Subject: Rack tape library for unattended backup

Hello,

We supply backup systems to small data rooms where nobody is on site at night to change tapes. We need a rackmount tape autoloader that stores LTO cartridges and loads them into its drive by itself. We expect to build 3,000 a year.

It must store at least 20 cartridges (102 x 105.4 x 21.5 mm, 200 g each) and hold one half-height drive (146 x 41.3 x 205 mm), with room for a second. Any tape must be in the drive within 60 s of the command. Operators load ten or more tapes at a time from the front, without tools. They must also be able to swap a single tape without disturbing the rest. They need a display and keys there.

It goes into 2U of a 19 inch rack: 450 mm between posts, M5 fixings 465.1 mm apart, and 700 to 780 mm from front posts to rear posts. It may stand 40 mm in front of the front posts' face and reach 860 mm behind that face, handles included. Without tapes and rack mountings it should stay under 18 kg. Allow for a 100 N pull by hand, front or rear.

Power is 100 to 240 V through a C14 inlet. The host needs two external mini-SAS ports, and we need RJ45, RJ11 and USB A for network and service. Rooms are at 10 to 35 °C. Cooling air goes from front to rear and may warm by 20 K at most.

If the power fails, a tape on the move must not drop, and stored tapes must still come out by hand. One person must be able to change a failed drive from the rear, without tools, while the rest stays powered.

We are a sheet metal and plastics moulding firm. Our moulds open along one line, without side cores, and our deburring tumbler takes only small pieces.

Regards

**Design reasoning**

**What the brief comes down to**

The hard part is fitting 20 tapes, two drives and a machine that reaches them all into 2U. The loads are small. A cartridge weighs 2 N, and the moving robot comes to about 1 kg with one aboard. The largest forces are the 100 N hand pull and the weight on the rack. About 15 kg of library, 4.8 kg of tapes and some 2.4 kg for a second drive on its carrier make 22 kg, so I design the mountings for 25 kg.

**Twenty tapes in 2U**

A cartridge on edge is at least 102 mm tall, so the tapes lie flat. Three rows at a pitch of 23.7 mm take 71.1 mm. With 12 mm below and a 2.5 mm lid they end at 85.6 mm, 1 mm under the cover.

Tapes stand on both sides of a central aisle. Three columns a side give 18 slots, too few. Four give 24. A fifth would add 114 mm and reach 890 mm behind the posts' face, past the 860 mm allowed. Two rows of four would give only 16.

Each slot clears its cartridge by 0.5 mm a side at the posts and 0.7 mm above. Drives, supply and controller sit behind a bulkhead 493 mm from the front.

**One picker for three directions**

The picker must face left, right and rearwards. Fixed pickers would need one for each direction, and the aisle has room for one. So a carriage runs along the aisle, a turntable rides on it, and a lifting platform stands on the turntable.

A carried cartridge sweeps a radius of 105 mm, and the slots begin 110 mm from the axis. That fits the 447 mm body. The robot can turn only away from the ends of the aisle, so the control must travel and turn in the right order.

The carriage slides under the lips of two aluminium guides. Its motor turns an 18-tooth pinion, of 7.2 mm pitch radius, in an acetal rack. At 80 rpm that gives 60 mm/s, and 0.12 Nm gives 16.7 N. The outer columns are 342 mm apart and the carriage can travel 344 mm.

**Lifting without dropping**

A belt hoist would need a brake when the power fails. A single screw behind the platform would hang the cartridge 116 mm off a boss 14 mm tall. I use three M6 screws round the tunnel, driven in step by one large gear. Their 1 mm lead has a slope of about 0.06, below the friction of steel on brass, about 0.1 even when greased, so they hold without power.

The lift needs a faster motor than the other axes. At 80 rpm, the longest strokes to a tape and on to the drive, 47.4 and 43.9 mm, would take about 68 s. At 400 rpm they take 14 s.

**Getting hold of a cartridge**

A slide moves 120 mm. Two sprung acetal fingers ride over the cartridge's corners and drop into its side notches, and a solenoid opens them. The slide's motor meets a rack at one side of the tunnel, because the cartridge fills the middle.

This offset loads the two guide pegs, which are 28.5 mm apart. With P the push on the cartridge, each peg carries (16.7 x 14 + 41P) / 28.5. At a friction of 0.13, P is 10.6 N. At 0.3 it is 6.3 N. I estimate that the detents in the slots need 6 to 10 N, so the peg slot must be greased.

**Loading at the front**

Each side is a magazine of twelve slots that slides out forwards. A magazine pushed home lifts a sprung pawl, which drops into an eye in its tongue. A solenoid lifts the pawl 4 mm to release it. The magazine's bezel stops 1.5 mm short of the chassis, so the bulkhead stops the magazine and the pawl always drops.

For single tapes, the lowest front slot on the left is a drawer. Its 160 mm stroke brings the whole cartridge about 3 mm clear of the bezel above it.

Without power, a 1.5 mm pin through a hole in the floor lifts each pawl.

**Chassis and rack**

Tray and cover are 1 mm steel, each about 0.46 m² or 3.6 kg. At 1.5 mm the pair would add 3.6 kg and bring the library to about 18.6 kg, over the limit.

The weight rests on two shelf rails of 1 mm steel. Their rear sections slide out to set the span from 681 to 801 mm. Two ears only stop the library from sliding. A 100 N pull on one magazine, 167.5 mm off the middle, puts 86 N on the nearer ear.

**Rear modules, power and air**

The drive sits on a sled with a blind-mate plug, a handle and two captive thumbscrews. The upper bay has ledges for a second sled 43 mm higher, and the lift reaches its mouth. Supply and controller slide out in the same way.

A bought 110 W supply gives 12 V. A backplane shares it out and makes 5 V with a bought 16 A converter. Two drives would need 11.2 A even if all their 56 W were drawn at 5 V.

The backplane also carries five storage cells of 3 F in series, 0.6 F in all, behind a diode that keeps their charge for the robot. From 11.5 V down to 9 V they give 0.5 x 0.6 x (11.5² - 9²) = 15 J. When the power fails, the robot board uses it to draw the gripper back. At 9 V the slide moves at about 45 mm/s, so the full 120 mm takes 2.7 s and, at 3 W, about 8 J.

For 90 W of heat, 5 l/s gives a rise of 90 / (1.2 x 1005 x 0.005) = 15 K. The two fans move 10.4 and 6.1 l/s in free air. A shroud makes the sled's fan draw through the drive.

**Making 3,000 a year**

- **Sheet pieces** are turret-punched or laser-cut and most are then folded, which needs no dedicated press tools. They have one thickness each, an inside radius of one thickness, and holes clear of bends. Pieces too long for the tumbler are brushed by hand.
- **Bezels and magazines** are moulded in PC-ABS with walls of about 2 mm and draft. Five of the six shelves are one part, so that mould makes 15,000 a year.
- **Carriage, turntable, platform and large gear** are glass-filled PBT for stiffness.
- **Pinions, fingers and pawls** are acetal. One pinion serves all four motors and three screws. The pawl's cross hole is drilled, since the moulds have no side cores.
- **Screws and posts** are turned steel. The guides are sawn from an extrusion.
- **Bought parts** include the drive, supply, converter, storage cells, fans, gear motors, solenoids, display, barcode reader, connectors and fasteners.

**Order of assembly**

1. Press nuts and standoffs into the sheet pieces.
2. Fit the front panel, guides, rack and marker strip to the tray.
3. Grease the peg slot, build the robot, run it on to its guides from the rear and fit its travel motor from above.
4. Fit latches, backplane and left divider to the bulkhead, then rivet this group in with the right divider.
5. Fit ears and cover, then slide in the rear modules.
6. Build the magazines and push them in. They can also go in before the bulkhead, whose notches then drop over their tongues.

**Check against the brief**

- **Tapes:** met, 24 slots, one of them the drawer. Twelve load at a time.
- **Drives:** met, one fitted and a free bay.
- **60 s to the drive:** to be tested. At worst, 16.5 s to reach the tape, 13.9 s to carry it to the drive and two gripper cycles of 4 s make about 38 s, before starts and stops.
- **Display and keys:** met, an LCD, four keys and a power button.
- **Loading and single-tape swap without tools:** loading is to be tested, the single-tape swap is missed for want of a lock. Magazines and drawer have no handle, so a hand must pull on the outer sides of their bezels. Each of these bezels needs a moulded finger grip. The drawer has only a click detent, so nothing stops an operator from pulling it while the gripper is inside. It needs a lock to its magazine that the control opens only while the gripper is clear, so that both still come out together without power. Where the lock's solenoid fits has to be worked out.
- **2U:** to be tested. Body and shelves take 87.6 + 1 = 88.6 mm of the 88.9 mm. With 1.5 mm shelves they would take 89.1 mm, and a full-height neighbour could touch them. The library's floor lies 1.1 mm above the 2U line. That leaves 0.1 mm below the shelves and 0.2 mm above the cover, so the rails' strength and the height with folds and sag under 25 kg have to be tested.
- **Rack width and post spacing:** spacing met, rails 681 to 801 mm, holes 465.1 mm apart. Width is open. The ears' legs measure 448 mm and pass between the posts, but the rails' walls stand only 448.1 mm apart, which folding tolerance can use up. The rails' holes must move 0.5 mm nearer the library, for 449.1 mm.
- **Depth:** met, 32 mm in front of the posts' face and 777 mm behind it.
- **18 kg:** to be tested by weighing. The estimate is 15 kg.
- **100 N pull:** to be tested on the complete unit.
- **Mains and ports:** met, a C14 inlet to a 100 to 240 V supply, two external mini-SAS ports, RJ45, RJ11 and USB A.
- **Air:** to be tested. 15 K is calculated for 5 l/s. In a 35 °C room the air then leaves at 50 °C, so the limits of drive, supply and tapes have to be checked for that, and for a 10 °C start.
- **No dropped tape:** met, the lift screws lock themselves and springs keep the fingers closed.
- **Tapes out without power:** missed in a full rack. The release pin needs room below, so the library must first be slid out. Each pawl needs a pull wire to the front, marked for use without power only, that lifts it by hand with the library in place, and its route past magazine and robot has to be worked out. A tape left in the picker needs the cover off. So would a magazine that the gripper is reaching into when the power fails, so the storage cells then draw the gripper back, with any tape it holds.
- **Drive change:** no tools needed, met. Changing it with the rest powered is to be tested.
- **Gripper force:** a weak spot of my own. It depends on grease staying in the peg slot. Even then it has 10.6 N for detents that may need 10 N, so both forces have to be measured and the detents made softer until the gripper has a clear margin.

The model that follows still has the release pins under the floor, the unlocked drawer, the bezels without grips and the tight rails. All four must be changed before it is released.

design.py (build123d, millimetres) builds the pieces and their assembly, and ends with product, the parts list, where each made piece names the folder of its shop programs. Its other words: bodies: what moves as one, the first standing still; joins: how the copies of a body hold; joints: a tree, each at 0 in the pose drawn; stops: copies that meet at the end of a range; couples: gears, screws, belts and cables; followers: pushed along until they touch; springs: their two ends; cables: drawn only; order: each copy with the way it comes from, and how far; show: about six seconds of the product at work; beside: lies by the product; limbs: a latch, tab or flap that bends as part of its piece; yearly: how many are made in a year; spec: the ratings, loads, sizes and flows of such a product; turn: leaves its place by turning; tools: tool points with their payload. Part 1 of 3:

FILE: design.py
"""2U tape library with 24 slots, a mail slot and one half-height drive, between its two shelf rails."""
from math import acos, asin, cos, degrees, pi, radians, sin, tan

from build123d import *


# Chassis
WIDTH, HEIGHT, DEPTH = 447, 87.6, 740
T, RAIL_T, EAR_T, RELIEF = 1, 1, 1.5, 2.8  # sheet of the chassis; of the rails; of the ears; slit beside a bend
SIDE, ROOF, REAR = WIDTH / 2 - T, HEIGHT - T, DEPTH - T  # tray's sides, cover's underside, inner face of the rear plates
DIMPLE_D, DIMPLE_H, BEAD_X, BEAD_YS, BEAD_W, BEAD_H = 7, 2, 117, (22, 478), 1.5, 0.5
LEDGE = ROOF - DIMPLE_H  # top of the flanges that the cover is screwed to
FRONT_SCREWS = [(-90, 12), (90, 12)]
BULKHEAD_SCREWS = [(-201, 501), (201, 501)]
DIVIDER_SCREWS = {-1: [(-125, 532), (-125, 720)], 1: [(102, 532), (102, 720)]}
COVER_SCREWS = FRONT_SCREWS + BULKHEAD_SCREWS + DIVIDER_SCREWS[-1] + DIVIDER_SCREWS[1]
COLLAR_H, SINK_D, SINK_ANGLE, CLEAR, STANDOFF_D = 1.1, 5.4, 120, 3.2, 4.2  # M3 collars, flat heads, holes
FRONT_WALL, BULKHEAD, BACKPLANE = 104, 493, 513  # half width of the front wall; y of bulkhead and backplane
PASSAGE = (-115, 76)  # the robot's opening in the bulkhead
BAY, BAY_PITCH = {-1: -104, 1: 88}, 43  # walls of the drive bay; from its lower sled to its upper
DIVIDER_EDGE, DIVIDER_FOOT, DIVIDER_FRONT = {-1: -133, 1: 107.5}, {-1: -121, 1: 107.5}, {-1: 520, 1: 509}
SHELF_Z, SHELF_YS, SHELF_W, SHELF_L = BAY_PITCH + T / 2, (560, 640, 715), 20, 7  # lanced ledges of the upper bay
DIVIDER_RIVETS = {s: [(x, y) for y in (540, 630, 720)] for s, x in ((-1, -114), (1, 99))}
FOOT_RIVETS = [(x, BULKHEAD + 8) for x in (-200, -130, 130, 200)]
SIDE_RIVETS = [(BULKHEAD + 11, z) for z in (20, 66)]
RIB_XS, RIB_YS, RIB_W, RIB_H, RIB_R = (-213.3, -130.7, 213.3), (550, 710), 2, 2, 0.5  # floor ribs that guide controller and supply
VENT, VENT_PITCH, FRONT_VENTS, BULKHEAD_VENTS = 5, 7, [(-48, 44, 10, 9), (48, 44, 10, 9)], [(118, 44, 9, 9), (-143, 44, 3, 7)]
PANEL_CABLE, CABLE_HOLE, EARTH = (-93, 28), 9, (175, 519)

# Rack faces: 19 inch rack, 2U
RACK_HOLES, RACK_PANEL = 465.1, 482.6
EAR_ZS, EAR_HOLE_Z, EAR_HOLE, EAR_LEG = (30, 62), 37, 6.5, 36  # the floor lies 1.1 above the 2U line
EAR_SCREWS = [(14, 46), (30, 46)]
RAIL_L, RAIL_END, RAIL_H, RAIL_SHELF, RAIL_FLANGE, RAIL_HOLE_X = 668, 680, 88, 58, 17, 8.5
RAIL_HOLES, RAIL_NUTS = (50.7, 82.4), (22.1, EAR_HOLE_Z + RAIL_T, 66.6)  # the middle nut takes the ear's screw
RAIL_SCREW, RAIL_SINK, RAIL_ADJUST, RAIL_WINDOW, RAIL_EYE = (500, 38), (7.2, 4.5), 120, (540, 38), (100, 42)
DART_D, DART_H, DART_IN, DART_YS = 2, 1, 7.5, [205 + 105 * i for i in range(5)]  # darts in the rails' bends, pressed beside them
RAILS = {-1: Pos(-311, 48) * Rot(Z=-1.7), 1: Pos(331, 55) * Rot(Z=1)}

# Front
BEZEL_DEPTH, BEZEL_BACK, WALL, SPLIT_X, SPLIT_Z, SEAM = 28, 0.3, 2, 103, 44, 1
MAG_GAP = 1.5  # between a magazine's bezels and the chassis, so that the bulkhead stops it and its pawl drops
CORNER_R, ROOT_R = WALL / 2, WALL / 4  # inside corners of mouldings: between walls, at the roots of ribs
HOLE_D, HOLE_PITCH, SIDE_HOLES_X, CENTRE_HOLES_X = 4.8, 8.2, 109.2, 68.8
BADGE, BADGE_D = (-(SIDE_HOLES_X + 6 * HOLE_PITCH), 64.5), 28
WINDOW, WINDOW_Z = (62, 34), 49
KEYS, KEY_D, POWER, POWER_D = [(x, z) for x in (41, 52.5) for z in (51.5, 63)], 7, (-46, 58), 12
KEY_STROKE, KEY_BACK = 0.3, -1.4
LAMPS, LAMP_D = [(19.6 * (i - 1.5), 72) for i in range(4)], 2.5
BOARD_T, PANEL_FACE, PANEL_XS, PANEL_ZS = 1.6, 18, (-60, 60), (16, 80)
PANEL_PLUG = (-50, 34)
PANEL_SCREWS = [(x, z) for x in (-55, 55) for z in (22, 75)]
BOSS_D, PILOT = 5.6, 2.4  # for 2.9 thread-forming screws
CENTRE_BOSSES = [(s * (CENTRE_HOLES_X + 2.5 * HOLE_PITCH), SPLIT_Z + k * HOLE_PITCH) for s in (-1, 1) for k in (-3.5, 3.5)]
BOSS_XS = [SIDE_HOLES_X + k * HOLE_PITCH for k in (1.5, 9.5)]
RIGHT_BOSSES = [(x, SPLIT_Z + k * HOLE_PITCH) for x in BOSS_XS for k in (-1.5, 1.5)]
LEFT_BOSSES = [(-x, SPLIT_Z + k * HOLE_PITCH) for x in BOSS_XS for k in (1.5, 4.5)]
BOSS_TIE = 1.5  # ribs between the left bezel's upper bosses and its wall
MAIL_BOSSES = [(-x, SPLIT_Z - 1.5 * HOLE_PITCH) for x in BOSS_XS]

# Magazines, about their own middle
TAPE_L, TAPE_W, TAPE_H = 102, 105.4, 21.5  # LTO cartridge
MAG_X, MAG_Y, MAG_W, MAG_L, MAG_Z = 167.5, 247, 107, 490, 12
COLUMN, ROW, FLOOR, LID_T, LID_L, TAPE_FACE = 114, 23.7, 1.5, 2.5, 476, 110
MOUTH = TAPE_FACE - MAG_X
SHELF_R, POST_X, TRAY_DRAFT = 0.8, 35.5, 0.6
BACK_WALL = MOUTH + TAPE_L + SHELF_R  # the cartridge clears the radius in the shelf's corner
STACK_SCREWS = [(x, y) for x in (-POST_X, POST_X) for y in (-COLUMN, 0, COLUMN)]
BASE_Z, DRAWER_Z, MAIL_STROKE, MAIL_PEG, PEG_D = 1.8, 9.5, 160, 100, 6
LATCH_Y, LATCH_Z, LATCH_STROKE, PAWL_H, PAWL_PIN_Z, PAWL_PIN_D = BULKHEAD + 7.5, 28, 4, 15, 11, 1.5
RELEASE_X, RELEASE_Y, RELEASE_D = MAG_X - 3.5, LATCH_Y - 3.2, 2  # pin holes under the pawls' ribs, inboard of the rails' shelves
COIL, COIL_SCREWS = (15, 13, 24), [(-4.8, 4), (4.8, 20)]  # solenoid frame
SPRING_D, SPRING_WIRE, SPRING_L = 5, 0.3, 12

# Robot: the turntable's x is the way the gripper reaches
MODULE, BACKLASH, FACE, PINION_Z, SUN_Z, RING_Z = 0.8, 0.25, 2.5, 18, 170, 178
PITCH, PINION_R = pi * MODULE, MODULE * PINION_Z / 2
GUIDE_XS, GUIDE_LIP, GUIDE_TOP, GUIDE_L, GUIDE_HOLE_X = (103, 113.5), 99.5, 6.4, 489, 108.5
GUIDE_SCREWS, RACK_SCREWS, RACK_END, RACK_TEETH, RACK_T = (-215, -60, 60, 215), (-95, 0, 95, 235), 502, 146, 3
RACK_DATUM, RACK_HOLE, RACK_SLOT = RACK_SCREWS[2], 3.4, 2.4  # one screw sets the rack, the others stand in slots: their width and play
STRIP_L, STRIP_W, STRIP_T, STRIP_R, STRIP_MARKS, MARK, MARK_PITCH = 380, 12, 0.3, 3, 13, (5, 8, 1), COLUMN / 4
DECK, TABLE, PLATFORM, TOP_PLATE = 3.6, 8.6, MAG_Z + FLOOR, 84.4  # top of carriage, turntable, platform floor; top plate
CARRIAGE_L, PARKED, NOSE, TUNNEL, KERB = 148, MAG_Y - COLUMN / 2, 104, 57.5, 53.5
MOTOR_L, SHAFT_L, MOTOR_EARS, PIVOT_D, PIVOT_ZS, STOP_R, OVERTURN = 36, 10, 12, 12, (6.4, 11.3), 50, 2
LIFT_R, LIFT_ANGLES, TURN_R, TURN_ANGLE = MODULE * (SUN_Z + PINION_Z) / 2, (180, 59, -59), MODULE * (RING_Z + PINION_Z) / 2, 160
SUN_GATE, GATE_GROOVE = 12, (6, 0.7)  # radius of the sun gear's gate; its vestige runs in a groove of the turntable
LIFT_SCREWS = [(LIFT_R * cos(radians(a)), LIFT_R * sin(radians(a))) for a in LIFT_ANGLES]
TRAVEL_MOTOR = (-96, CARRIAGE_L / 2, GUIDE_TOP + 0.2 + SHAFT_L)
TURN_MOTOR = (TURN_R * cos(radians(TURN_ANGLE)), TURN_R * sin(radians(TURN_ANGLE)), DECK + 0.3 + SHAFT_L)
LIFT_MOTOR = (-LIFT_R - 2 * PINION_R, 0, TABLE + 0.2 + SHAFT_L)
POSTS, POST_D, POST_FOOT = [(54, 64.5), (54, -64.5), (-73, 50), (-73, -50)], 6, 11.2
POST_L, LEAD_D, LEAD, SPIGOT_D, SPIGOT_L, JOURNAL_D, JOURNAL_L = TOP_PLATE - POST_FOOT, 6, 1, 3, 4.5, 4, 1.5
LEAD_L, LEAD_PLAIN, SPIGOT_FLAT = TOP_PLATE - 0.4 - TABLE - FACE, 4, 1
TUNNEL_H, TUNNEL_SCREWS, TUNNEL_CORE, NUT_TOP = 22, [(x, y) for x in (-45, 70) for y in (-61.5, 61.5)], (3.4, 11), 12
HOME, REACH, SLIDE_L, PEG_XS, PEG_Y, AXIS_Z, RACK_START = -10, 120, 54, (-49.5, -21), 41, 9.5, -56
GRIP_MOTOR = (-38.5, KERB + 0.4 + FACE - SHAFT_L, AXIS_Z)
FINGER, FINGER_H, FINGER_SWING, GRIP_SPRING_Y, GRIP_COIL_X, GRIP_STROKE = (-18, 49), 7, 6.3, 14, -26.5, 5
READER, SENSOR, SENSOR_D = (-6.5, -34), (86, 52), 5
READER_SCREWS = [(READER[0], READER[1] + a) for a in (-8, 8)]
GRIP_COIL_SCREWS = [(GRIP_COIL_X - along, -across) for across, along in COIL_SCREWS]
ROBOT_BOARD_SCREWS, ROBOT_BOARD_Z = [(-78, -37), (-78, 37)], TOP_PLATE + T - 6
ROBOT_PLUGS = {"backplane": (-89, 30), "motors": [(-71.3, y) for y in (26.5, 15.5, -15.5, -26.5)], "solenoid": (-88, -32), "reader": (-94.5, -21), "sensor": (-87, -13)}

# Rear
SUPPLY_THUMBS, SLED_THUMBS = [(216, 74), (216, 28), (100, 52)], [(96, 26), (-112, 10)]
BLANK_THUMBS, CONTROLLER_THUMBS, CARD_SCREWS = [(x, z + BAY_PITCH) for x, z in SLED_THUMBS], [(-127, 30), (-216, 30)], [(-127, 74), (-216, 74)]
THUMBS = SUPPLY_THUMBS + SLED_THUMBS + BLANK_THUMBS + CONTROLLER_THUMBS
REAR_TAPS, FERRULE_D, UNDO = THUMBS + CARD_SCREWS, 5.5, 4
SEAM_L, SEAM_R, GAP, PLATE_X, PLATE_TOP = -120.5, 102.7, 0.25, SIDE - 0.3, ROOF - 0.4
LUG_X, LUG_Z = 94.5, 15  # the supply's plate has a lug at the foot of each drive bay
SUPPLY_FAN, INLET, SUPPLY_SCREWS = (171.5, 48.5), (126, 49.5), [(134, 76), (205, 13), (136, 17), (122, 17)]
SUPPLY_FAN_SCREWS = [(SUPPLY_FAN[0] + a, SUPPLY_FAN[1] + b) for a in (-25, 25) for b in (-25, 25)]  # fan 60
INLET_SCREWS = [(INLET[0], INLET[1] + a) for a in (-20, 20)]
SUPPLY_XS, SUPPLY_TOP, MODULE_FRONT = (108, 210), 81, 530
SLED_FAN, FAN_L, PORTS, PORTS_D, HANDLE_Z, HANDLE_W, HANDLE_OUT, HANDLE_D = (46, 23), 28, (-22, 25), 12, 8.5, 62, 34, 8
SLED_FAN_HOLES = [(SLED_FAN[0] + a, SLED_FAN[1] + b) for a in (-16, 16) for b in (-16, 16)]  # fan 40
PORT_SCREWS = [(PORTS[0] + a, PORTS[1]) for a in (-30, 30)]
HANDLE_SCREWS = [(PORTS[0] + a * HANDLE_W / 2, HANDLE_Z) for a in (-1, 1)]
SLED_HOLES = [(76, 28), (76, 13), (17, 23), (-59, 23), (-73, 10), (-102, 27)]
TAB_X, TAB_W, TAB_YS, TAB_R, TAB_T = -87, 24, (-25, 15), 11, 0.5
DRIVE_W, DRIVE_H, DRIVE_L, DRIVE_FRONT, DRIVE_MOUTH = 146, 41.3, 205, 508, 17  # 5.25 inch half-height drive
DRIVE_REAR = DRIVE_FRONT + DRIVE_L
DRIVE_SCREWS = [(x, DRIVE_FRONT + y) for x in (-69.85, 69.85) for y in (47.4, 126.6)]
SHROUD_XS, SHROUD_TOP, SHROUD_FOOT = (-62, 72), 42.5, 13
SHROUD_RIVETS = [(x + s * SHROUD_FOOT / 2, DRIVE_REAR + 12) for s, x in zip((-1, 1), SHROUD_XS)]
BLANK_RIVETS, BLANK_HOLES = [(61, 79.5), (20, 79.5), (-43, 79.5), (61, 51), (-3, 51), (-43, 51)], [(70, 79.5), (-34, 79.5), (50, 51), (-54, 51), (89, 48)]
BRIDGE, BRIDGE_SIZE = (-172, 63), (22, 6, 3.5)
CARRIER_XS, CONTROLLER_Z = (-210, -134), 11
CONTROLLER_SCREWS = [(x, y) for x in (-204, -140) for y in (545, 705)]
NETWORK_X, SERIAL_X, USB_X, STATUS_LAMP = -148.5, -166, -197, (-182, 17)
SLED_PLUG, CONTROLLER_PLUG, SUPPLY_PLUG = (-89, 22), (-172, CONTROLLER_Z + BOARD_T + 4), (195, 44)
SOCKETS = [(*SLED_PLUG, 0), (SLED_PLUG[0], SLED_PLUG[1] + BAY_PITCH, 0), (*CONTROLLER_PLUG, 90)]  # x, z, turn
BACKPLANE_XS, BACKPLANE_ZS, BACKPLANE_SCREWS = (-217, -78), (5, 81), [(x, z) for x in (-209, -123) for z in (13, 73)]
BACKPLANE_TABS, BACKPLANE_TAB, BACKPLANE_TAB_HOLE = [(-99, z) for z in (11, 72)], 8, 3.5  # the left divider holds the board beside the drives' sockets
BACKPLANE_PLUGS = {"supply": (-113, 70), "robot": (-99, 42), "panel": (-105, 54), "latches": [(-190, 42), (-138, 72)]}
PLUG_EARS, SOCKET_EARS = 14, 17
STORAGE_CELLS, CONVERTER = [(x, 62) for x in range(-190, -150, 9)], (-172, 49)  # on the backplane's rear, above the controller

ADD, CUT = Mode.ADD, Mode.SUBTRACT
DOWN, FORE, AFT, LEFT, RIGHT = Rot(X=180), Rot(X=90), Rot(X=-90), Rot(Y=-90), Rot(Y=90)
OUTWARD, INWARD = {-1: LEFT, 1: RIGHT}, {-1: RIGHT, 1: LEFT}
AXES = {"x": (1, 0, 0), "y": (0, 1, 0), "z": (0, 0, 1)}


# ---------------------------------------------------------------- features

def across(axis, at):
    """The plane square to an axis; its sketch coordinates are the other two, in the order x, y, z."""
    return {"x": Plane.YZ.offset(at), "y": Plane.XZ.offset(-at), "z": Plane.XY.offset(at)}[axis]


def polygon(points, mode=ADD):
    area = sum(a[0] * b[1] - a[1] * b[0] for a, b in zip(points, points[1:] + points[:1]))
    Polygon(*(points if area > 0 else points[::-1]), align=None, mode=mode)


def block(xs, ys, zs, mode=ADD):
    with Locations((min(xs), min(ys), min(zs))):
        Box(*(abs(b - a) for a, b in (xs, ys, zs)), align=Align.MIN, mode=mode)


def rounds(d, places, axis, span, mode=CUT):
    with BuildSketch(across(axis, span[0]), mode=Mode.PRIVATE) as circles:
        with Locations(*places):
            Circle(d / 2)
    extrude(circles.sketch, span[1] - span[0], dir=AXES[axis], mode=mode)


def pad(outline, zs, draft=0.6, mode=ADD):
    """An outline that narrows by its draft from zs[0] to zs[1]."""
    with BuildPart() as prism:
        with BuildSketch():
            polygon(outline)
        extrude(amount=abs(zs[1] - zs[0]), taper=draft)
        if zs[1] < zs[0]:
            mirror(about=Plane.XY, mode=Mode.REPLACE)
    add(Pos(Z=zs[0]) * prism.part, mode=mode)


def rect(xs, ys):
    return [(xs[0], ys[0]), (xs[1], ys[0]), (xs[1], ys[1]), (xs[0], ys[1])]


def mirrored(half):
    return half + [(x, -y) for x, y in reversed(half)]


def bosses(d, places, zs, draft=0.6, mode=ADD):
    """Round bosses or cored holes, d across at zs[0], narrowing toward zs[1]."""
    h = abs(zs[1] - zs[0])
    with Locations(*[Pos(x, y, zs[0]) * Rot(X=180 * (zs[1] < zs[0])) for x, y in places]):
        Cone(d / 2, d / 2 - h * tan(radians(draft)), h, align=(Align.CENTER, Align.CENTER, Align.MIN), mode=mode)


def round_within(part, xs, ys, zs, radius):
    """Rounds the straight edges whose middles lie in this box."""
    edges = part.edges().filter_by(GeomType.LINE)
    for axis, (low, high) in zip((Axis.X, Axis.Y, Axis.Z), (xs, ys, zs)):
        edges = edges.filter_by_position(axis, low - 0.01, high + 0.01)
    fillet(edges, radius)


def rib(xs, ys, zs, draft=0.6):
    """A rib that stands on a floor at zs[0], its root rounded."""
    with BuildPart() as wall:
        pad(rect(xs, ys), zs, draft)
        block(*[(low - ROOT_R, high + ROOT_R) for low, high in (xs, ys)], (zs[0], zs[0] + (0.5 if zs[1] < zs[0] else -0.5)))
        round_within(wall, xs, ys, (zs[0], zs[0]), ROOT_R)
    add(wall.part)


def folded(axis, path, span, t=T):
    """Sheet folded along path, its middle line, with an inside radius of one thickness."""
    with BuildSketch(across(axis, span[0]), mode=Mode.PRIVATE) as section:
        with BuildLine():
            FilletPolyline(path, radius=1.5 * t)
        trace(line_width=t)
    extrude(section.sketch, span[1] - span[0], dir=AXES[axis])


def turned(profile):
    """A round body from its (radius, z) outline."""
    with BuildPart() as body:
        with BuildSketch(Plane.XZ):
            polygon(profile)
        revolve(axis=Axis.Z)
    return body.part


def tapped(d, core, depth):
    """The outline of a blind tapped hole, from its mouth to the drill's point."""
    return [(d / 2, 0), (d / 2, depth), (core / 2, depth), (core / 2, depth + 2), (0, drilled_to(core, depth))]


def drilled_to(core, depth):
    return depth + 2 + 0.3 * core


def sinks(places, depth=T, head=SINK_D, hole=CLEAR):
    """Countersunk holes for flat heads; each place's z points out of the sheet."""
    with Locations(*places):
        add(turned([(0, 0), (head / 2, 0), (hole / 2, (hole - head) / 2 / tan(radians(SINK_ANGLE / 2))), (hole / 2, -depth), (0, -depth)]), mode=CUT)


def collars(places):
    """Extruded collars tapped M3; each place's z points the way the collar stands."""
    with Locations(*places):
        add(turned(rect((0, (3 + T) / 2), (0, COLLAR_H))))
        add(turned(rect((0, 1.5), (-T, COLLAR_H))), mode=CUT)


def emboss(places, size, h, t=T):
    """A dimple (d) or rib (w, l) with walls at 45 degrees; each place's z points the way it stands."""
    with BuildPart() as form:
        with BuildSketch():
            Circle(size[0] / 2 + h) if len(size) == 1 else RectangleRounded(size[0] + 2 * h, size[1] + 2 * h, RIB_R + h)
        extrude(amount=h, taper=45)
    with Locations(*places):
        add(form.part)
        add(Pos(Z=-t) * form.part, mode=CUT)


def vents(fields, y):
    with BuildSketch(across("y", y), mode=Mode.PRIVATE) as holes:
        for x, z, columns, rows in fields:
            with Locations((x, z)), GridLocations(VENT_PITCH, VENT_PITCH, columns, rows):
                Rectangle(VENT, VENT)
    extrude(holes.sketch, -T, mode=CUT)


def grille(centre, rings, spoke, turn, y):
    """Rings of four arc slots."""
    with BuildSketch(across("y", y), mode=Mode.PRIVATE) as slots:
        with Locations(centre):
            for inner, outer in rings:
                Circle(outer)
                Circle(inner, mode=CUT)
            for angle in (turn, turn + 90):
                Rectangle(2 * rings[0][1] + 2, spoke, rotation=angle, mode=CUT)
        fillet(slots.vertices(), 1)
    extrude(slots.sketch, -T, mode=CUT)


def polar(r, angle):
    return r * cos(radians(angle)), r * sin(radians(angle))

def gear(z, teeth=None):
    """The face of an involute gear with a tooth on x; teeth lists those of a sector."""
    r = MODULE * z / 2
    involute = lambda radius: (lambda a: tan(a) - a)(acos(min(1, r * cos(radians(20)) / radius)))
    half = lambda radius: degrees((PITCH - BACKLASH) / 4 / r + involute(r) - involute(radius))
    radii = [r - 1.25 * MODULE, r - MODULE / 2, r, r + MODULE / 2, r + MODULE] if z < 100 else [r - 1.25 * MODULE, r + MODULE]
    flanks = [[polar(q, 360 * i / z + s * half(q)) for q in radii[::-s]] for i in teeth or range(z) for s in (-1, 1)]
    with BuildSketch() as face:
        with BuildLine():
            if z < 100:
                for flank, following in zip(flanks, flanks[1:] + flanks[:1]):
                    Spline(flank)
                    Line(flank[-1], following[0])
            else:  # so many teeth have straight flanks
                Polyline([point for flank in flanks for point in flank], close=not teeth)
            if teeth:
                RadiusArc(flanks[-1][-1], flanks[0][0], -radii[0])
        make_face()
    return face.sketch


def rack_line(teeth):
    """Rack teeth along x that point to y, the first at the origin on the pitch line."""
    half = lambda y: (PITCH - BACKLASH) / 4 - y * tan(radians(20))
    return [(i * PITCH + s * half(y), y) for i in range(teeth) for s, y in ((-1, -1.25 * MODULE), (-1, MODULE), (1, MODULE), (1, -1.25 * MODULE))]


def meshed(z, turn, bearing):
    """The turn of a pinion that lies at this bearing from a gear of z teeth."""
    return bearing + 180 + ((bearing - turn) * z / 360 - 0.5) * 360 / PINION_Z


def rolled(along):
    """The turn of a pinion that stands so far along its rack."""
    return -90 - degrees(along / PINION_R) + 180 / PINION_Z


def motor_ears(motor):
    return [(motor[0], motor[1] + s * MOTOR_EARS) for s in (-1, 1)]


# ---------------------------------------------------------------- chassis

TRAY_SINKS = [Pos(x, y) * DOWN for x, y in FOOT_RIVETS + DIVIDER_RIVETS[-1] + DIVIDER_RIVETS[1]] + [Pos(s * SIDE, y, z) * OUTWARD[s] for s in (-1, 1) for y, z in SIDE_RIVETS]

GUIDE_SINKS = [Pos(s * GUIDE_HOLE_X, MAG_Y + y) * DOWN for s in (-1, 1) for y in GUIDE_SCREWS]
EARTH_SINK = Pos(EARTH) * DOWN
TRAY_COLLARS = ([Pos(x, y, LEDGE - T) * DOWN for x, y in FRONT_SCREWS] + [Pos(s * (SIDE - T), y, z) * INWARD[s] for s in (-1, 1) for y, z in EAR_SCREWS]
                + [Pos(x, REAR - T, z) * FORE for x, z in REAR_TAPS if abs(x) > 200])
TRAY_RIBS = [Pos(x, sum(RIB_YS) / 2, T) for x in RIB_XS]
DIMPLES = [Pos(x, y, ROOF) * DOWN for x, y in COVER_SCREWS]
BEADS = [Pos(x, sum(BEAD_YS) / 2, ROOF) * DOWN for x in (-BEAD_X, BEAD_X)]
BULKHEAD_COLLARS = [Pos(x, y, LEDGE - T) * DOWN for x, y in BULKHEAD_SCREWS]
BULKHEAD_SINKS = [Pos(s * MAG_X + x, BULKHEAD, LATCH_Z + z) * FORE for s in (-1, 1) for x, z in COIL_SCREWS]
SOCKET_SCREWS = [(SUPPLY_PLUG[0], SUPPLY_PLUG[1] + a) for a in (-SOCKET_EARS, SOCKET_EARS)]
DIVIDER_COLLARS = {s: [Pos(x, y, LEDGE - T) * DOWN for x, y in DIVIDER_SCREWS[s]] + [Pos(x, REAR - T, z) * FORE for x, z in REAR_TAPS if 0 < s * x < 200] for s in (-1, 1)}
DIVIDER_COLLARS[-1] += [Pos(x, BACKPLANE + BOARD_T + T, z) * AFT for x, z in BACKPLANE_TABS]

RAIL_CLAMPS = {s: Pos(0, *RAIL_SCREW) * INWARD[s] for s in (-1, 1)}
RAIL_DARTS = {s: [place for y in DART_YS for place in (Pos(s * DART_IN, y, RAIL_H - RAIL_T) * DOWN, Pos(s * RAIL_T, y, DART_IN) * OUTWARD[s])] for s in (-1, 1)}


def make_tray():
    mid, top = SIDE - T / 2, ROOF - 1.1
    with BuildPart() as tray:
        folded("y", [(-mid, top), (-mid, T / 2), (mid, T / 2), (mid, top)], (0, REAR - 2.5))
        block((-209, 209), (REAR - 5, REAR), (0, T))
        # Front wall, with two tabs under the cover
        block((-FRONT_WALL - RELIEF, FRONT_WALL + RELIEF), (0, 3), (0, T), CUT)
        folded("x", [(10, T / 2), (T / 2, T / 2), (T / 2, ROOF - 0.2)], (-FRONT_WALL, FRONT_WALL))
        for x, y in FRONT_SCREWS:
            block((x - 8 - RELIEF, x + 8 + RELIEF), (0, T), (LEDGE - 3, ROOF), CUT)
            folded("x", [(T / 2, LEDGE - 8), (T / 2, LEDGE - T / 2), (y + 6, LEDGE - T / 2)], (x - 8, x + 8))
        for s in (-1, 1):
            folded("z", [(s * mid, REAR - 10), (s * mid, REAR - T / 2), (s * 211, REAR - T / 2)], (4, top))
        emboss(TRAY_RIBS, (RIB_W, RIB_YS[1] - RIB_YS[0]), RIB_H)
        collars(TRAY_COLLARS)
        sinks(TRAY_SINKS + GUIDE_SINKS + [EARTH_SINK])
        rounds(CLEAR, CENTRE_BOSSES, "y", (0, T))
        rounds(CABLE_HOLE, [PANEL_CABLE], "y", (0, T))
        rounds(RELEASE_D, [(s * RELEASE_X, RELEASE_Y) for s in (-1, 1)], "z", (0, T))  # a pin lifts the pawls when the power is off
        vents(FRONT_VENTS, 0)
    return tray.part


def make_cover():
    mid = SIDE + T / 2
    with BuildPart() as cover:
        folded("y", [(-mid, 3), (-mid, ROOF + T / 2), (mid, ROOF + T / 2), (mid, 3)], (0, DEPTH))
        block((-WIDTH, WIDTH), (0, EAR_LEG + 1), (0, EAR_ZS[1] + 1), CUT)
        emboss(BEADS, (BEAD_W, BEAD_YS[1] - BEAD_YS[0]), BEAD_H)
        emboss(DIMPLES, (DIMPLE_D,), DIMPLE_H)
        rounds(3.4, COVER_SCREWS, "z", (LEDGE, HEIGHT))
    return cover.part


def make_bulkhead():
    mid, edge, web = SIDE - 1.5 * T, SIDE - 5, BULKHEAD + T / 2
    with BuildPart() as bulkhead:
        folded("x", [(BULKHEAD + 14, 1.5 * T), (web, 1.5 * T), (web, LEDGE - T / 2), (BULKHEAD + 14, LEDGE - T / 2)], (-edge, edge))
        folded("z", [(-mid, BULKHEAD + 18), (-mid, web), (mid, web), (mid, BULKHEAD + 18)], (5, LEDGE - 4))
        block(PASSAGE, (BULKHEAD, BULKHEAD + 14), (0, LEDGE - 2), CUT)
        block(PASSAGE, (BULKHEAD, BULKHEAD + 3), (0, LEDGE), CUT)
        for s in (-1, 1):
            block((s * MAG_X - 9, s * MAG_X + 9), (BULKHEAD, BULKHEAD + 14), (0, 5.5), CUT)  # for the magazine's tongue
        collars(BULKHEAD_COLLARS)
        sinks(BULKHEAD_SINKS)
        rounds(CLEAR, FOOT_RIVETS, "z", (T, 2 * T))
        rounds(CLEAR, SIDE_RIVETS, "x", (-SIDE, SIDE))
        rounds(STANDOFF_D, BACKPLANE_SCREWS + SOCKET_SCREWS, "y", (BULKHEAD, BULKHEAD + T))
        vents(BULKHEAD_VENTS, BULKHEAD)
    return bulkhead.part


def make_divider(s):
    web, front, tab, half = BAY[s] + s * T / 2, DIVIDER_FRONT[s], BACKPLANE + BOARD_T + T / 2, BACKPLANE_TAB / 2
    with BuildPart() as divider:
        folded("y", [(DIVIDER_FOOT[s], 1.5 * T), (web, 1.5 * T), (web, LEDGE - T / 2), (DIVIDER_EDGE[s], LEDGE - T / 2)], (front, REAR - 4))
        folded("z", [(web, REAR - 10), (web, REAR - T / 2), (DIVIDER_EDGE[s], REAR - T / 2)], (5, LEDGE - 4))
        for y in SHELF_YS:
            ys = (y - SHELF_W / 2, y + SHELF_W / 2)
            block((web - T, web + T), ys, (SHELF_Z, SHELF_Z + SHELF_L), CUT)
            block((web + s * T / 2, web - s * SHELF_L), ys, (SHELF_Z - T / 2, SHELF_Z + T / 2))
        if s < 0:
            for x, z in BACKPLANE_TABS:
                folded("z", [(web, front), (web, tab), (x + half, tab)], (z - half, z + half))
        collars(DIVIDER_COLLARS[s])
        rounds(CLEAR, DIVIDER_RIVETS[s], "z", (T, 2 * T))
    return divider.part


def make_ear(s):
    leg = s * (SIDE + EAR_T / 2)
    with BuildPart() as ear:
        folded("z", [(leg, EAR_LEG), (leg, EAR_T / 2), (s * RACK_PANEL / 2, EAR_T / 2)], EAR_ZS, EAR_T)
        fillet(ear.edges().filter_by(Axis.Y).group_by(Axis.X)[-(s > 0)], 2)
        rounds(EAR_HOLE, [(s * RACK_HOLES / 2, EAR_HOLE_Z)], "y", (0, EAR_T))
        sinks([Pos(s * (SIDE + EAR_T), y, z) * OUTWARD[s] for y, z in EAR_SCREWS], EAR_T)
    return ear.part


def make_rail(s):
    """The shelf rail; x = 0 is the face beside the library, y = 0 the face on the front post."""
    wall, top = s * RAIL_T / 2, RAIL_H - RAIL_T / 2
    with BuildPart() as rail:
        folded("y", [(wall, 20), (wall, top), (s * 13, top)], (10, RAIL_L), RAIL_T)
        folded("y", [(-s * RAIL_SHELF, RAIL_T / 2), (wall, RAIL_T / 2), (wall, 30)], (26, RAIL_L), RAIL_T)
        folded("z", [(wall, 6), (wall, RAIL_T / 2), (s * RAIL_FLANGE, RAIL_T / 2)], (0, RAIL_H), RAIL_T)
        block((0, s * RAIL_T), (5, 30), (3.5, RAIL_H - 3.5))
        fillet(rail.edges().filter_by(Axis.Y).filter_by(lambda e: e.length < 2).group_by(Axis.X)[-(s > 0)], 3)
        block((s * 9, s * 20), (10, 65), (RAIL_H - RAIL_T, RAIL_H), CUT)
        pad([(-s * RAIL_SHELF, RAIL_L - 90), (-s * RAIL_SHELF, RAIL_L), (-s * 29, RAIL_L)], (0, RAIL_T), 0, CUT)
        emboss(RAIL_DARTS[s], (DART_D,), DART_H, RAIL_T)
        block((0, s * RAIL_T), (RAIL_WINDOW[0] - 16, RAIL_WINDOW[0] + 16), (RAIL_WINDOW[1] - 6, RAIL_WINDOW[1] + 6), CUT)
        rounds(9, [RAIL_EYE], "x", (0, s * RAIL_T))
        sinks([RAIL_CLAMPS[s]], RAIL_T, *RAIL_SINK)
        rounds(5.5, [(s * RAIL_HOLE_X, z) for z in RAIL_HOLES], "y", (0, RAIL_T))
        rounds(6.4, [(s * RAIL_HOLE_X, z) for z in RAIL_NUTS], "y", (0, RAIL_T))
    return rail.part


def make_extension(s):
    """The rail's rear section, which slides out to the rear post."""
    wall, top, end = s * 1.5 * RAIL_T, RAIL_H - 1.5 * RAIL_T - DART_H, RAIL_END
    with BuildPart() as extension:
        folded("y", [(wall, 2 * DART_IN), (wall, top), (s * 16, top)], (116, RAIL_L - 6), RAIL_T)
        folded("z", [(wall, RAIL_L + 3), (wall, end), (s * RAIL_FLANGE, end)], (0, RAIL_H), RAIL_T)
        block((s * RAIL_T, s * 2 * RAIL_T), (RAIL_L - 10, RAIL_L + 4), (2 * DART_IN, RAIL_H - 6))
        fillet(extension.edges().filter_by(Axis.Y).filter_by(lambda e: e.length < 2).group_by(Axis.X)[-(s > 0)], 3)
        with BuildSketch(across("x", wall)):
            with Locations((RAIL_SCREW[0] - RAIL_ADJUST / 2, RAIL_SCREW[1])):
                SlotOverall(RAIL_ADJUST + 4, 4.5)
        extrude(amount=RAIL_T, both=True, mode=CUT)
        rounds(5.5, [(s * RAIL_HOLE_X, z) for z in RAIL_HOLES + RAIL_NUTS], "y", (end - RAIL_T, end + RAIL_T))
    return extension.part


# ---------------------------------------------------------------- front: y is the height, z points to the operator

def hole_field(first, columns, rows):
    return [(first + (HOLE_PITCH if first > 0 else -HOLE_PITCH) * i, SPLIT_Z + HOLE_PITCH * k) for i in range(columns) for k in rows]


def shell(xs, ys, radii, back):
    """An open box with a rounded lower and upper front edge; inside, all its corners are rounded."""
    for inset, mode in ((0, ADD), (WALL, CUT)):
        with BuildPart(mode=Mode.PRIVATE) as box:
            pad(rect((xs[0] + inset, xs[1] - inset), (ys[0] + inset, ys[1] - inset)), (back, BEZEL_DEPTH - inset), 1)
            for end, radius in zip((0, -1), radii):
                fillet(box.edges().filter_by(Axis.X).filter_by(lambda e: e.center().Z > BEZEL_DEPTH - inset - 0.01).sort_by(Axis.Y)[end], max(radius - inset, 0.6 * inset))
            if inset:
                fillet(box.edges().filter_by(lambda e: abs(e.tangent_at().X) < 0.1 and e.center().Z > WALL), CORNER_R)
        add(box.part, mode=mode)


def screw_bosses(places, end):
    face = BEZEL_DEPTH - WALL
    bosses(BOSS_D + 2 * (face - end) * tan(radians(0.55)), places, (face, end), 0.55)
    bosses(PILOT, places, (end, min(face + 0.5, end + 25)), 0.55, CUT)


MAG_FRONT = MAG_L / 2 - MAG_Y - 0.2  # where the bosses meet the trays' drafted end walls


def make_side_bezel(xs, ys, radii, holes, screws):
    with BuildPart() as bezel:
        shell(xs, ys, radii, MAG_GAP)
        rounds(HOLE_D, holes, "z", (BEZEL_DEPTH - WALL - CORNER_R, BEZEL_DEPTH))
        screw_bosses(screws, MAG_FRONT)
    return bezel.part


def make_right_bezel():
    return make_side_bezel((SPLIT_X + SEAM / 2, WIDTH / 2), (0.5, HEIGHT), (3, 5), hole_field(SIDE_HOLES_X, 13, range(-4, 5)), RIGHT_BOSSES)


def make_left_bezel():
    holes = [p for p in hole_field(-SIDE_HOLES_X, 13, range(1, 5)) if (Vector(p) - Vector(BADGE)).length > BADGE_D / 2 + 5]
    with BuildPart() as bezel:
        add(make_side_bezel((-WIDTH / 2, -SPLIT_X - SEAM / 2), (SPLIT_Z + SEAM / 2, HEIGHT), (1, 5), holes, LEFT_BOSSES))
        rounds(BADGE_D - 4, [BADGE], "z", (BEZEL_DEPTH - WALL, BEZEL_DEPTH))
        for x, y in LEFT_BOSSES[1::2]:
            pad(rect((x - BOSS_TIE / 2, x + BOSS_TIE / 2), (y + PILOT, HEIGHT - 0.8 * WALL)), (BEZEL_DEPTH - WALL, MAG_GAP), 0.55)
    return bezel.part


def make_mail_bezel():
    return make_side_bezel((-WIDTH / 2, -SPLIT_X - SEAM / 2), (0.5, SPLIT_Z - SEAM / 2), (3, 4), hole_field(-SIDE_HOLES_X, 13, range(-4, 0)), MAIL_BOSSES)


def make_centre_bezel():
    face, (w, h) = BEZEL_DEPTH - WALL, WINDOW
    window = lambda more: rect((-w / 2 - more, w / 2 + more), (WINDOW_Z - h / 2 - more, WINDOW_Z + h / 2 + more))
    with BuildPart() as bezel:
        shell((-SPLIT_X + SEAM / 2, SPLIT_X - SEAM / 2), (0.5, HEIGHT), (3, 5), BEZEL_BACK)
        pad(window(1.6), (face, face - 2), 1)
        round_within(bezel, (-w, w), (WINDOW_Z - h / 2 - 2, WINDOW_Z + h / 2 + 2), (face, face), ROOT_R)
        pad(window(0), (face - 2, face), 0, CUT)
        pad(window(WALL), (BEZEL_DEPTH, face), 45, CUT)
        rounds(HOLE_D, [p for s in (-1, 1) for p in hole_field(s * CENTRE_HOLES_X, 4, range(-4, 5))], "z", (face, BEZEL_DEPTH))
        for d, places in ((KEY_D + 0.4, KEYS), (POWER_D + 0.4, [POWER]), (LAMP_D, LAMPS)):
            rounds(d, places, "z", (face, BEZEL_DEPTH))
        screw_bosses(CENTRE_BOSSES, 0)
        screw_bosses(PANEL_SCREWS, PANEL_FACE)
    return bezel.part


def make_badge():
    """A domed disc; z = 0 is the bezel's face."""
    r = BADGE_D / 2
    with BuildPart() as badge:
        with BuildSketch(Plane.XZ):
            with BuildLine():
                Polyline((0, 2.4), (0, 0.6), (r - 3.6, 0), (r - 3.55, -WALL), (r - 2.1, -WALL), (r - 2.05, 0), (r, 0), (r, 0.9))
                TangentArc((0, 2.4), (r, 0.9), tangent=(1, 0))
            make_face()
        revolve(axis=Axis.Z)
    return badge.part


def make_button(d):
    """A cap over a tact switch; z = 0 is the bezel's inner face."""
    r = d / 2
    with BuildPart() as button:
        add(turned([(0, 1.5), (r - 1.35, 1.5), (r - 1.3, KEY_BACK), (r + 1.2, KEY_BACK), (r + 1.2, KEY_BACK + 1), (r, KEY_BACK + 1), (r - 0.04, 3.2), (0, 3.2)]))
        fillet(button.edges().sort_by(Axis.Z)[-1], 0.8)
    return button.part


def make_light_guide():
    r = LAMP_D / 2 + 0.03
    return turned([(0, -6.5), (r - 0.1, -6.5), (r, -1), (2, -1), (2, 0), (r, 0), (r, WALL + 0.2), (0, WALL + 0.2)])


def board(outline, holes):
    with BuildPart() as laminate:
        pad(outline, (0, BOARD_T), 0)
        rounds(CLEAR, holes, "z", (0, BOARD_T))
    return laminate.part


PANEL_OUTLINE = rect(PANEL_XS, PANEL_ZS)


def make_panel_board():
    return board(PANEL_OUTLINE, PANEL_SCREWS)


# ---------------------------------------------------------------- magazines: slots open toward -x

DETENT = [(33, 1.3), (7.2, 1.3), (2, -3.2), (-2, -1.5), (-3, -3.5), (1.6, -5.7), (2.4, -5.7), (8, -1.3), (33, -1.3)]


def slot_wall(y, zs, floor, detent=True, back=BACK_WALL + 1):
    """The wall between two slots: two hollow posts, a web, and a springy detent over a window in the floor."""
    posts = [(-POST_X, y), (POST_X, y)]
    bosses(7.6, posts, zs, TRAY_DRAFT)
    for xs in ((-POST_X + 2.5, -8), (POST_X + 2.5, back)):
        rib(xs, (y - 0.9, y + 0.9), (zs[0] + floor, zs[1]), TRAY_DRAFT)
    if detent:
        block((-5, 31), (y - 7.2, y + 3.3), (zs[0], zs[0] + floor), CUT)
        pad([(a, y + b) for a, b in DETENT], (zs[0], zs[0] + floor + 12), TRAY_DRAFT)
    bosses(3.8, posts, zs[::-1], TRAY_DRAFT, CUT)


def end_wall(s, zs):
    """Takes the screws of a bezel in two notches."""
    y = s * MAG_L / 2
    pad(rect((-50.5, BACK_WALL + 1), (y - s * WALL, y)), zs, TRAY_DRAFT)
    for x in BOSS_XS:
        pad(rect((x - MAG_X - 1.6, x - MAG_X + 1.6), (y - 4, y + 4)), (zs[1], zs[1] - 6.5), 1, CUT)

def make_shelf(slots=4):
    """One row of LTO slots; the row behind the mail drawer has three."""
    end = MAG_L / 2 if slots == 4 else COLUMN + 1.5
    with BuildPart() as shelf:
        pad(rect((MOUTH, BACK_WALL + 1.9), (-MAG_L / 2, end)), (0, FLOOR), TRAY_DRAFT)
        chamfer(shelf.edges().group_by(Axis.Z)[-1].sort_by(Axis.X)[0], 0.7)
        pad(rect((BACK_WALL, BACK_WALL + 1.9), (-MAG_L / 2, end)), (0, ROW), TRAY_DRAFT)
        for s in (-1, 1)[:slots - 2]:
            end_wall(s, (0, ROW))
        round_within(shelf, (-POST_X, BACK_WALL + 0.5), (-MAG_L / 2 + 1, end - 1), (FLOOR, 0.6 * ROW), SHELF_R)
        for i in range(slots + 1):
            slot_wall(COLUMN * (i - 2), (0, ROW), FLOOR, i > 0)
        round_within(shelf, (BACK_WALL, BACK_WALL + 0.5), (-2 * COLUMN - 1, min(2 * COLUMN + 1, end - 1)), (0.5 * ROW, 0.6 * ROW), ROOT_R)  # webs to back wall
    return shelf.part

def make_drawer():
    """The mail slot: one slot on a ribbed tongue, whose slit runs on the base's peg and clicks shut over it. A spine behind the slots carries it when it is out."""
    zs, deck, shut, tail = (DRAWER_Z, MAG_Z + ROW - 0.5), DRAWER_Z + WALL, MAIL_PEG + PEG_D / 2, MAIL_PEG - MAIL_STROKE - 12
    under = (DRAWER_Z, BASE_Z + WALL + 0.5)
    detent = [(x, shut - y) for x, y in ((3.3, 46), (3.3, 10), (2.1, 7.6), (2.1, 7), (3.3, 5.6), (6, 5.6), (6, 46))]
    with BuildPart() as drawer:
        block((-51, 51), (COLUMN + 4, MAG_L / 2), (DRAWER_Z, deck))
        for xs in ((-30, 30), (39.5, 51)):
            block(xs, (tail, COLUMN + 4), (DRAWER_Z, deck))
        pad(rect((51 - WALL, 51), (tail, MAG_L / 2)), (deck, zs[1]), TRAY_DRAFT)
        round_within(drawer, (51 - WALL, 50), (0, COLUMN), (deck, deck), CORNER_R)
        end_wall(1, zs)
        round_within(drawer, (-10, 10), (2 * COLUMN, MAG_L / 2 - 1), (deck, deck), CORNER_R)
        pad(detent, under)
        for x in (-20, -13, 13, 20):
            rib((x - 0.75, x + 0.75), (tail + 1, MAG_L / 2 - WALL), under)
        with BuildSketch(across("z", DRAWER_Z)):
            with Locations((0, MAIL_PEG - MAIL_STROKE / 2)):
                SlotOverall(MAIL_STROKE + PEG_D, PEG_D + 0.4, rotation=90)
            polygon(rect((3, 8.7), (shut - 34, shut - 4)))
            polygon(detent, CUT)
        extrude(amount=WALL, mode=CUT)
        for y in (COLUMN + 20, 2 * COLUMN - 20):
            rib((-50, BACK_WALL + 1), (y - 0.8, y + 0.8), (deck, PLATFORM))
            rib((BACK_WALL, 50), (y - 0.9, y + 0.9), (deck, zs[1]), TRAY_DRAFT)  # the cartridge's stops
        rib((-29, -10), (COLUMN + 2, COLUMN + 3.5), (deck, MAG_Z + 14), TRAY_DRAFT)
        slot_wall(2 * COLUMN, zs, WALL, back=50)
    return drawer.part


def make_base():
    half, deck, rear = MAG_W / 2, BASE_Z + WALL, BULKHEAD - MAG_Y
    with BuildPart() as base:
        pad(rect((-half, half), (-MAG_L / 2, rear)), (BASE_Z, MAG_Z))
        pad(rect((-half + WALL, half - WALL), (-MAG_L / 2 + WALL, rear - WALL)), (MAG_Z, deck), mode=CUT)
        round_within(base, (1 - half, half - 1), (1 - MAG_L / 2, rear - 1), (deck, MAG_Z - 1), CORNER_R)
        for x, z in ((half - WALL, DRAWER_Z), (22.5, deck)):  # for the drawer and its ribs
            pad(rect((-x, x), (-MAG_L / 2 - 1, -MAG_L / 2 + 4)), (MAG_Z, z), mode=CUT)
        for x in (-25, 25):
            rib((x - 0.7, x + 0.7), (-MAG_L / 2 + 1, rear - 1), (deck, DRAWER_Z))
            rib((1.8 * x - 1, 1.8 * x + 1), (-MAG_L / 2 + 2, rear - 2), (BASE_Z, T))  # skids
        bosses(6.2, STACK_SCREWS, (deck, MAG_Z))
        bosses(PEG_D + 0.1, [(0, -MAIL_PEG)], (deck, MAG_Z - 0.2), 0.5)
        bosses(PILOT, STACK_SCREWS, (MAG_Z, deck), mode=CUT)
        bosses(3.2, [(0, -MAIL_PEG)], (MAG_Z, deck), mode=CUT)
        # Tongue with the eye that the pawl drops into
        block((-8, 8), (rear - 1, LATCH_Y - MAG_Y + 9.5), (BASE_Z, deck))
        block((-5, 5), (rear + 3, LATCH_Y - MAG_Y + 4.8), (BASE_Z, deck), CUT)
        chamfer(base.edges().group_by(Axis.Y)[-1].sort_by(Axis.Z)[-1], 1)
    return base.part


def make_lid():
    with BuildPart() as lid:
        block((-MAG_W / 2, MAG_W / 2), (-LID_L / 2, LID_L / 2), (0, LID_T))
        sinks([Pos(x, y, LID_T) for x, y in STACK_SCREWS], LID_T)
    return lid.part


def make_pawl(drilled=True):
    """Pinned to the plunger; its ramp faces the magazine, its two ribs bear on the bulkhead, and the inner one takes the release pin."""
    with BuildPart() as pawl:
        bosses(9, [(0, 0)], (PAWL_H, 0))
        for xs in ((-5, -2.5), (2.5, 5)):
            pad(rect(xs, (-6.3, -1.5)), (PAWL_H, 0))
        with BuildSketch(Plane.YZ):
            polygon([(3.3, 0), (-2, 5), (-7, 5), (-7, 0)])
        extrude(amount=6, both=True, mode=CUT)
        rounds(3.92, [(0, 0)], "z", (0, PAWL_H))
        bosses(4.2, [(0, 0)], (0, 8), mode=CUT)
        if drilled:
            rounds(PAWL_PIN_D, [(0, PAWL_PIN_Z)], "x", (-5, 5))
    return pawl.part


def make_spring(length):
    return turned(rect((SPRING_D / 2 - SPRING_WIRE, SPRING_D / 2), (0, length)))


# ---------------------------------------------------------------- robot

GUIDE_SECTION = [(x - GUIDE_HOLE_X, z) for x, z in ((GUIDE_XS[0], T), (GUIDE_XS[1], T), (GUIDE_XS[1], GUIDE_TOP), (GUIDE_LIP, GUIDE_TOP), (GUIDE_LIP, DECK + 0.3), (GUIDE_XS[0], DECK + 0.3))]
GUIDE_TAPS = sorted({s * y for y in GUIDE_SCREWS + RACK_SCREWS for s in (-1, 1)})
RACK_X = TRAVEL_MOTOR[0] - PINION_R


def make_guide():
    with BuildPart() as guide:
        with BuildSketch(Plane.XZ):
            polygon(GUIDE_SECTION)
        extrude(amount=GUIDE_L / 2, both=True)
        rounds(3, [(0, y) for y in GUIDE_TAPS], "z", (T, GUIDE_TOP))
    return guide.part


def make_rack():
    teeth, back = rack_line(RACK_TEETH), -GUIDE_XS[1] - RACK_X + 0.3
    with BuildPart() as rack:
        pad(teeth + [(teeth[-1][0], back), (teeth[0][0], back)], (0, RACK_T), 0)
        seats = {y: Pos(RACK_END - MAG_Y - y, -GUIDE_HOLE_X - RACK_X, RACK_T) for y in RACK_SCREWS}
        sinks([seats.pop(RACK_DATUM)], RACK_T)
        for width, depth, taper in ((SINK_D, (SINK_D - RACK_HOLE) / 2 / tan(radians(SINK_ANGLE / 2)), SINK_ANGLE / 2), (RACK_HOLE, RACK_T, 0)):
            with BuildSketch(*seats.values()):
                SlotCenterToCenter(RACK_SLOT, width)
            extrude(amount=-depth, taper=taper, mode=CUT)
    return rack.part


def make_strip():
    with BuildPart() as strip:
        with BuildSketch():
            RectangleRounded(STRIP_W, STRIP_L, STRIP_R)
            with GridLocations(0, MARK_PITCH, 1, STRIP_MARKS):
                RectangleRounded(*MARK, mode=CUT)
        extrude(amount=STRIP_T)
    return strip.part


def make_carriage():
    """Slides under the guides' lips; its toothed ring bears the turntable."""
    half, under, (x, y, seat) = GUIDE_XS[0] - 0.35, DECK - WALL, TRAVEL_MOTOR
    stop = OVERTURN + 2 * degrees(asin(2 / STOP_R))
    with BuildPart() as carriage:
        block((-half, half), (-CARRIAGE_L / 2, CARRIAGE_L / 2), (under, DECK))
        chamfer(carriage.edges().filter_by(Axis.X).group_by(Axis.Y)[0].sort_by(Axis.Z)[0], 0.6)
        block((-half, x + 10), (0, y + MOTOR_EARS + 3.5), (under, DECK))
        for skid in (-half + 1.5, -48, 48, half - 1.5):
            block((skid - 1, skid + 1), (-68, 68), (T, under))
        add(Pos(Z=DECK) * extrude(gear(RING_Z, range(74, 175)), TABLE - WALL - DECK, mode=Mode.PRIVATE))
        rounds(MODULE * RING_Z - 6.5, [(0, 0)], "z", (DECK, TABLE))
        rounds(4, [polar(STOP_R, stop), polar(STOP_R, 180 - stop)], "z", (DECK, DECK + 2.7), ADD)
        rounds(PIVOT_D - 1, [(0, 0)], "z", (DECK, PIVOT_ZS[0]), ADD)
        add(Pos(Z=under) * turned([(0, 0), (4.7, 0), (2.2, 2.5), (2.2, 6), (0, 6)]), mode=CUT)
        rounds(SENSOR_D, [SENSOR], "z", (under, DECK))
        bosses(6, motor_ears(TRAVEL_MOTOR), (DECK, seat))
        bosses(PILOT, motor_ears(TRAVEL_MOTOR), (seat, DECK), mode=CUT)
    return carriage.part


def make_turntable():
    under, half, deep = TABLE - WALL, GATE_GROOVE[0] / 2, GATE_GROOVE[1]
    with BuildPart() as table:
        pad(mirrored([(72, 30), (60, 72), (-45, 72), (-80, 56), (-96, 18)]), (under, TABLE), 0)
        bosses(9, POSTS, (TABLE, POST_FOOT))
        rounds(4, [(-STOP_R, 0)], "z", (DECK + 0.4, under), ADD)
        for motor in (TURN_MOTOR, LIFT_MOTOR):
            bosses(6, motor_ears(motor), (TABLE, motor[2]))
            bosses(PILOT, motor_ears(motor), (motor[2], under), mode=CUT)
        rounds(PIVOT_D + 0.2, [(0, 0)], "z", (under, TABLE))
        add(Pos(Z=TABLE) * turned([(SUN_GATE + r, z) for r, z in ((-half, 0), (half, 0), (half - deep, -deep), (deep - half, -deep))]), mode=CUT)
        rounds(6.2, LIFT_SCREWS, "z", (under, TABLE))
        rounds(7, [TURN_MOTOR[:2]], "z", (under, TABLE))
        bosses(3.4, POSTS, (POST_FOOT, under), mode=CUT)
    return table.part


def make_pinion():
    """On all four motors and three lead screws; tight on a 3 mm shaft with a flat."""
    with BuildPart() as pinion:
        extrude(gear(PINION_Z), FACE)
        rounds(6, [(0, 0)], "z", (FACE, SPIGOT_L), ADD)
        with BuildSketch():
            Circle(SPIGOT_D / 2 - 0.03)
            with Locations((SPIGOT_FLAT + 1, 0)):
                Rectangle(2, 3, mode=CUT)
        extrude(amount=SPIGOT_L, mode=CUT)
    return pinion.part


def make_sun():
    """Turns the three lead screws in step."""
    with BuildPart() as sun:
        extrude(gear(SUN_Z), FACE)
        rounds(PIVOT_D + 0.2, [(0, 0)], "z", (0, FACE))
        rounds(30, [polar(40, 60 * i) for i in range(6)], "z", (0, FACE))
    return sun.part


PIVOT_L, PIVOT_HEAD = PIVOT_ZS[1] - PIVOT_ZS[0], (20, 1.2)


def make_pivot():
    r, head = PIVOT_D / 2, PIVOT_HEAD[0] / 2
    return turned([(2, 0), (r, 0), (r, PIVOT_L), (head, PIVOT_L), (head, PIVOT_L + PIVOT_HEAD[1]), (2, PIVOT_L + PIVOT_HEAD[1])])


def make_lead_screw():
    """M6, self-locking; z = 0 is the shoulder on the pinion."""
    with BuildPart() as screw:
        add(turned([(0, -SPIGOT_L + 0.2), (SPIGOT_D / 2, -SPIGOT_L + 0.2), (SPIGOT_D / 2, 0), (LEAD_D / 2, 0), (LEAD_D / 2, LEAD_L),
                    (JOURNAL_D / 2, LEAD_L), (JOURNAL_D / 2, LEAD_L + JOURNAL_L), (0, LEAD_L + JOURNAL_L)]))
        block((SPIGOT_FLAT, 2), (-2, 2), (-SPIGOT_L, 0), CUT)
    return screw.part


POST_TAP = 8


def make_post():
    """Tapped M3 at both ends."""
    hole = tapped(3, 2.5, POST_TAP)
    return turned([(POST_D / 2, POST_L), (POST_D / 2, 0), *hole, *[(r, POST_L - z) for r, z in hole[::-1]]])


def make_top_plate():
    with BuildPart() as plate:
        with BuildSketch():
            polygon(mirrored([(-30, 55), (61, 55), (61, 71), (-45, 71), (-82, 56), (-98, 20)]))
            fillet([corner for corner in vertices() if corner.X != -30], 3)
        extrude(amount=T)
        rounds(JOURNAL_D + 0.2, LIFT_SCREWS, "z", (0, T))
        rounds(STANDOFF_D, ROBOT_BOARD_SCREWS, "z", (0, T))
        sinks([Pos(x, y, T) for x, y in POSTS])
    return plate.part
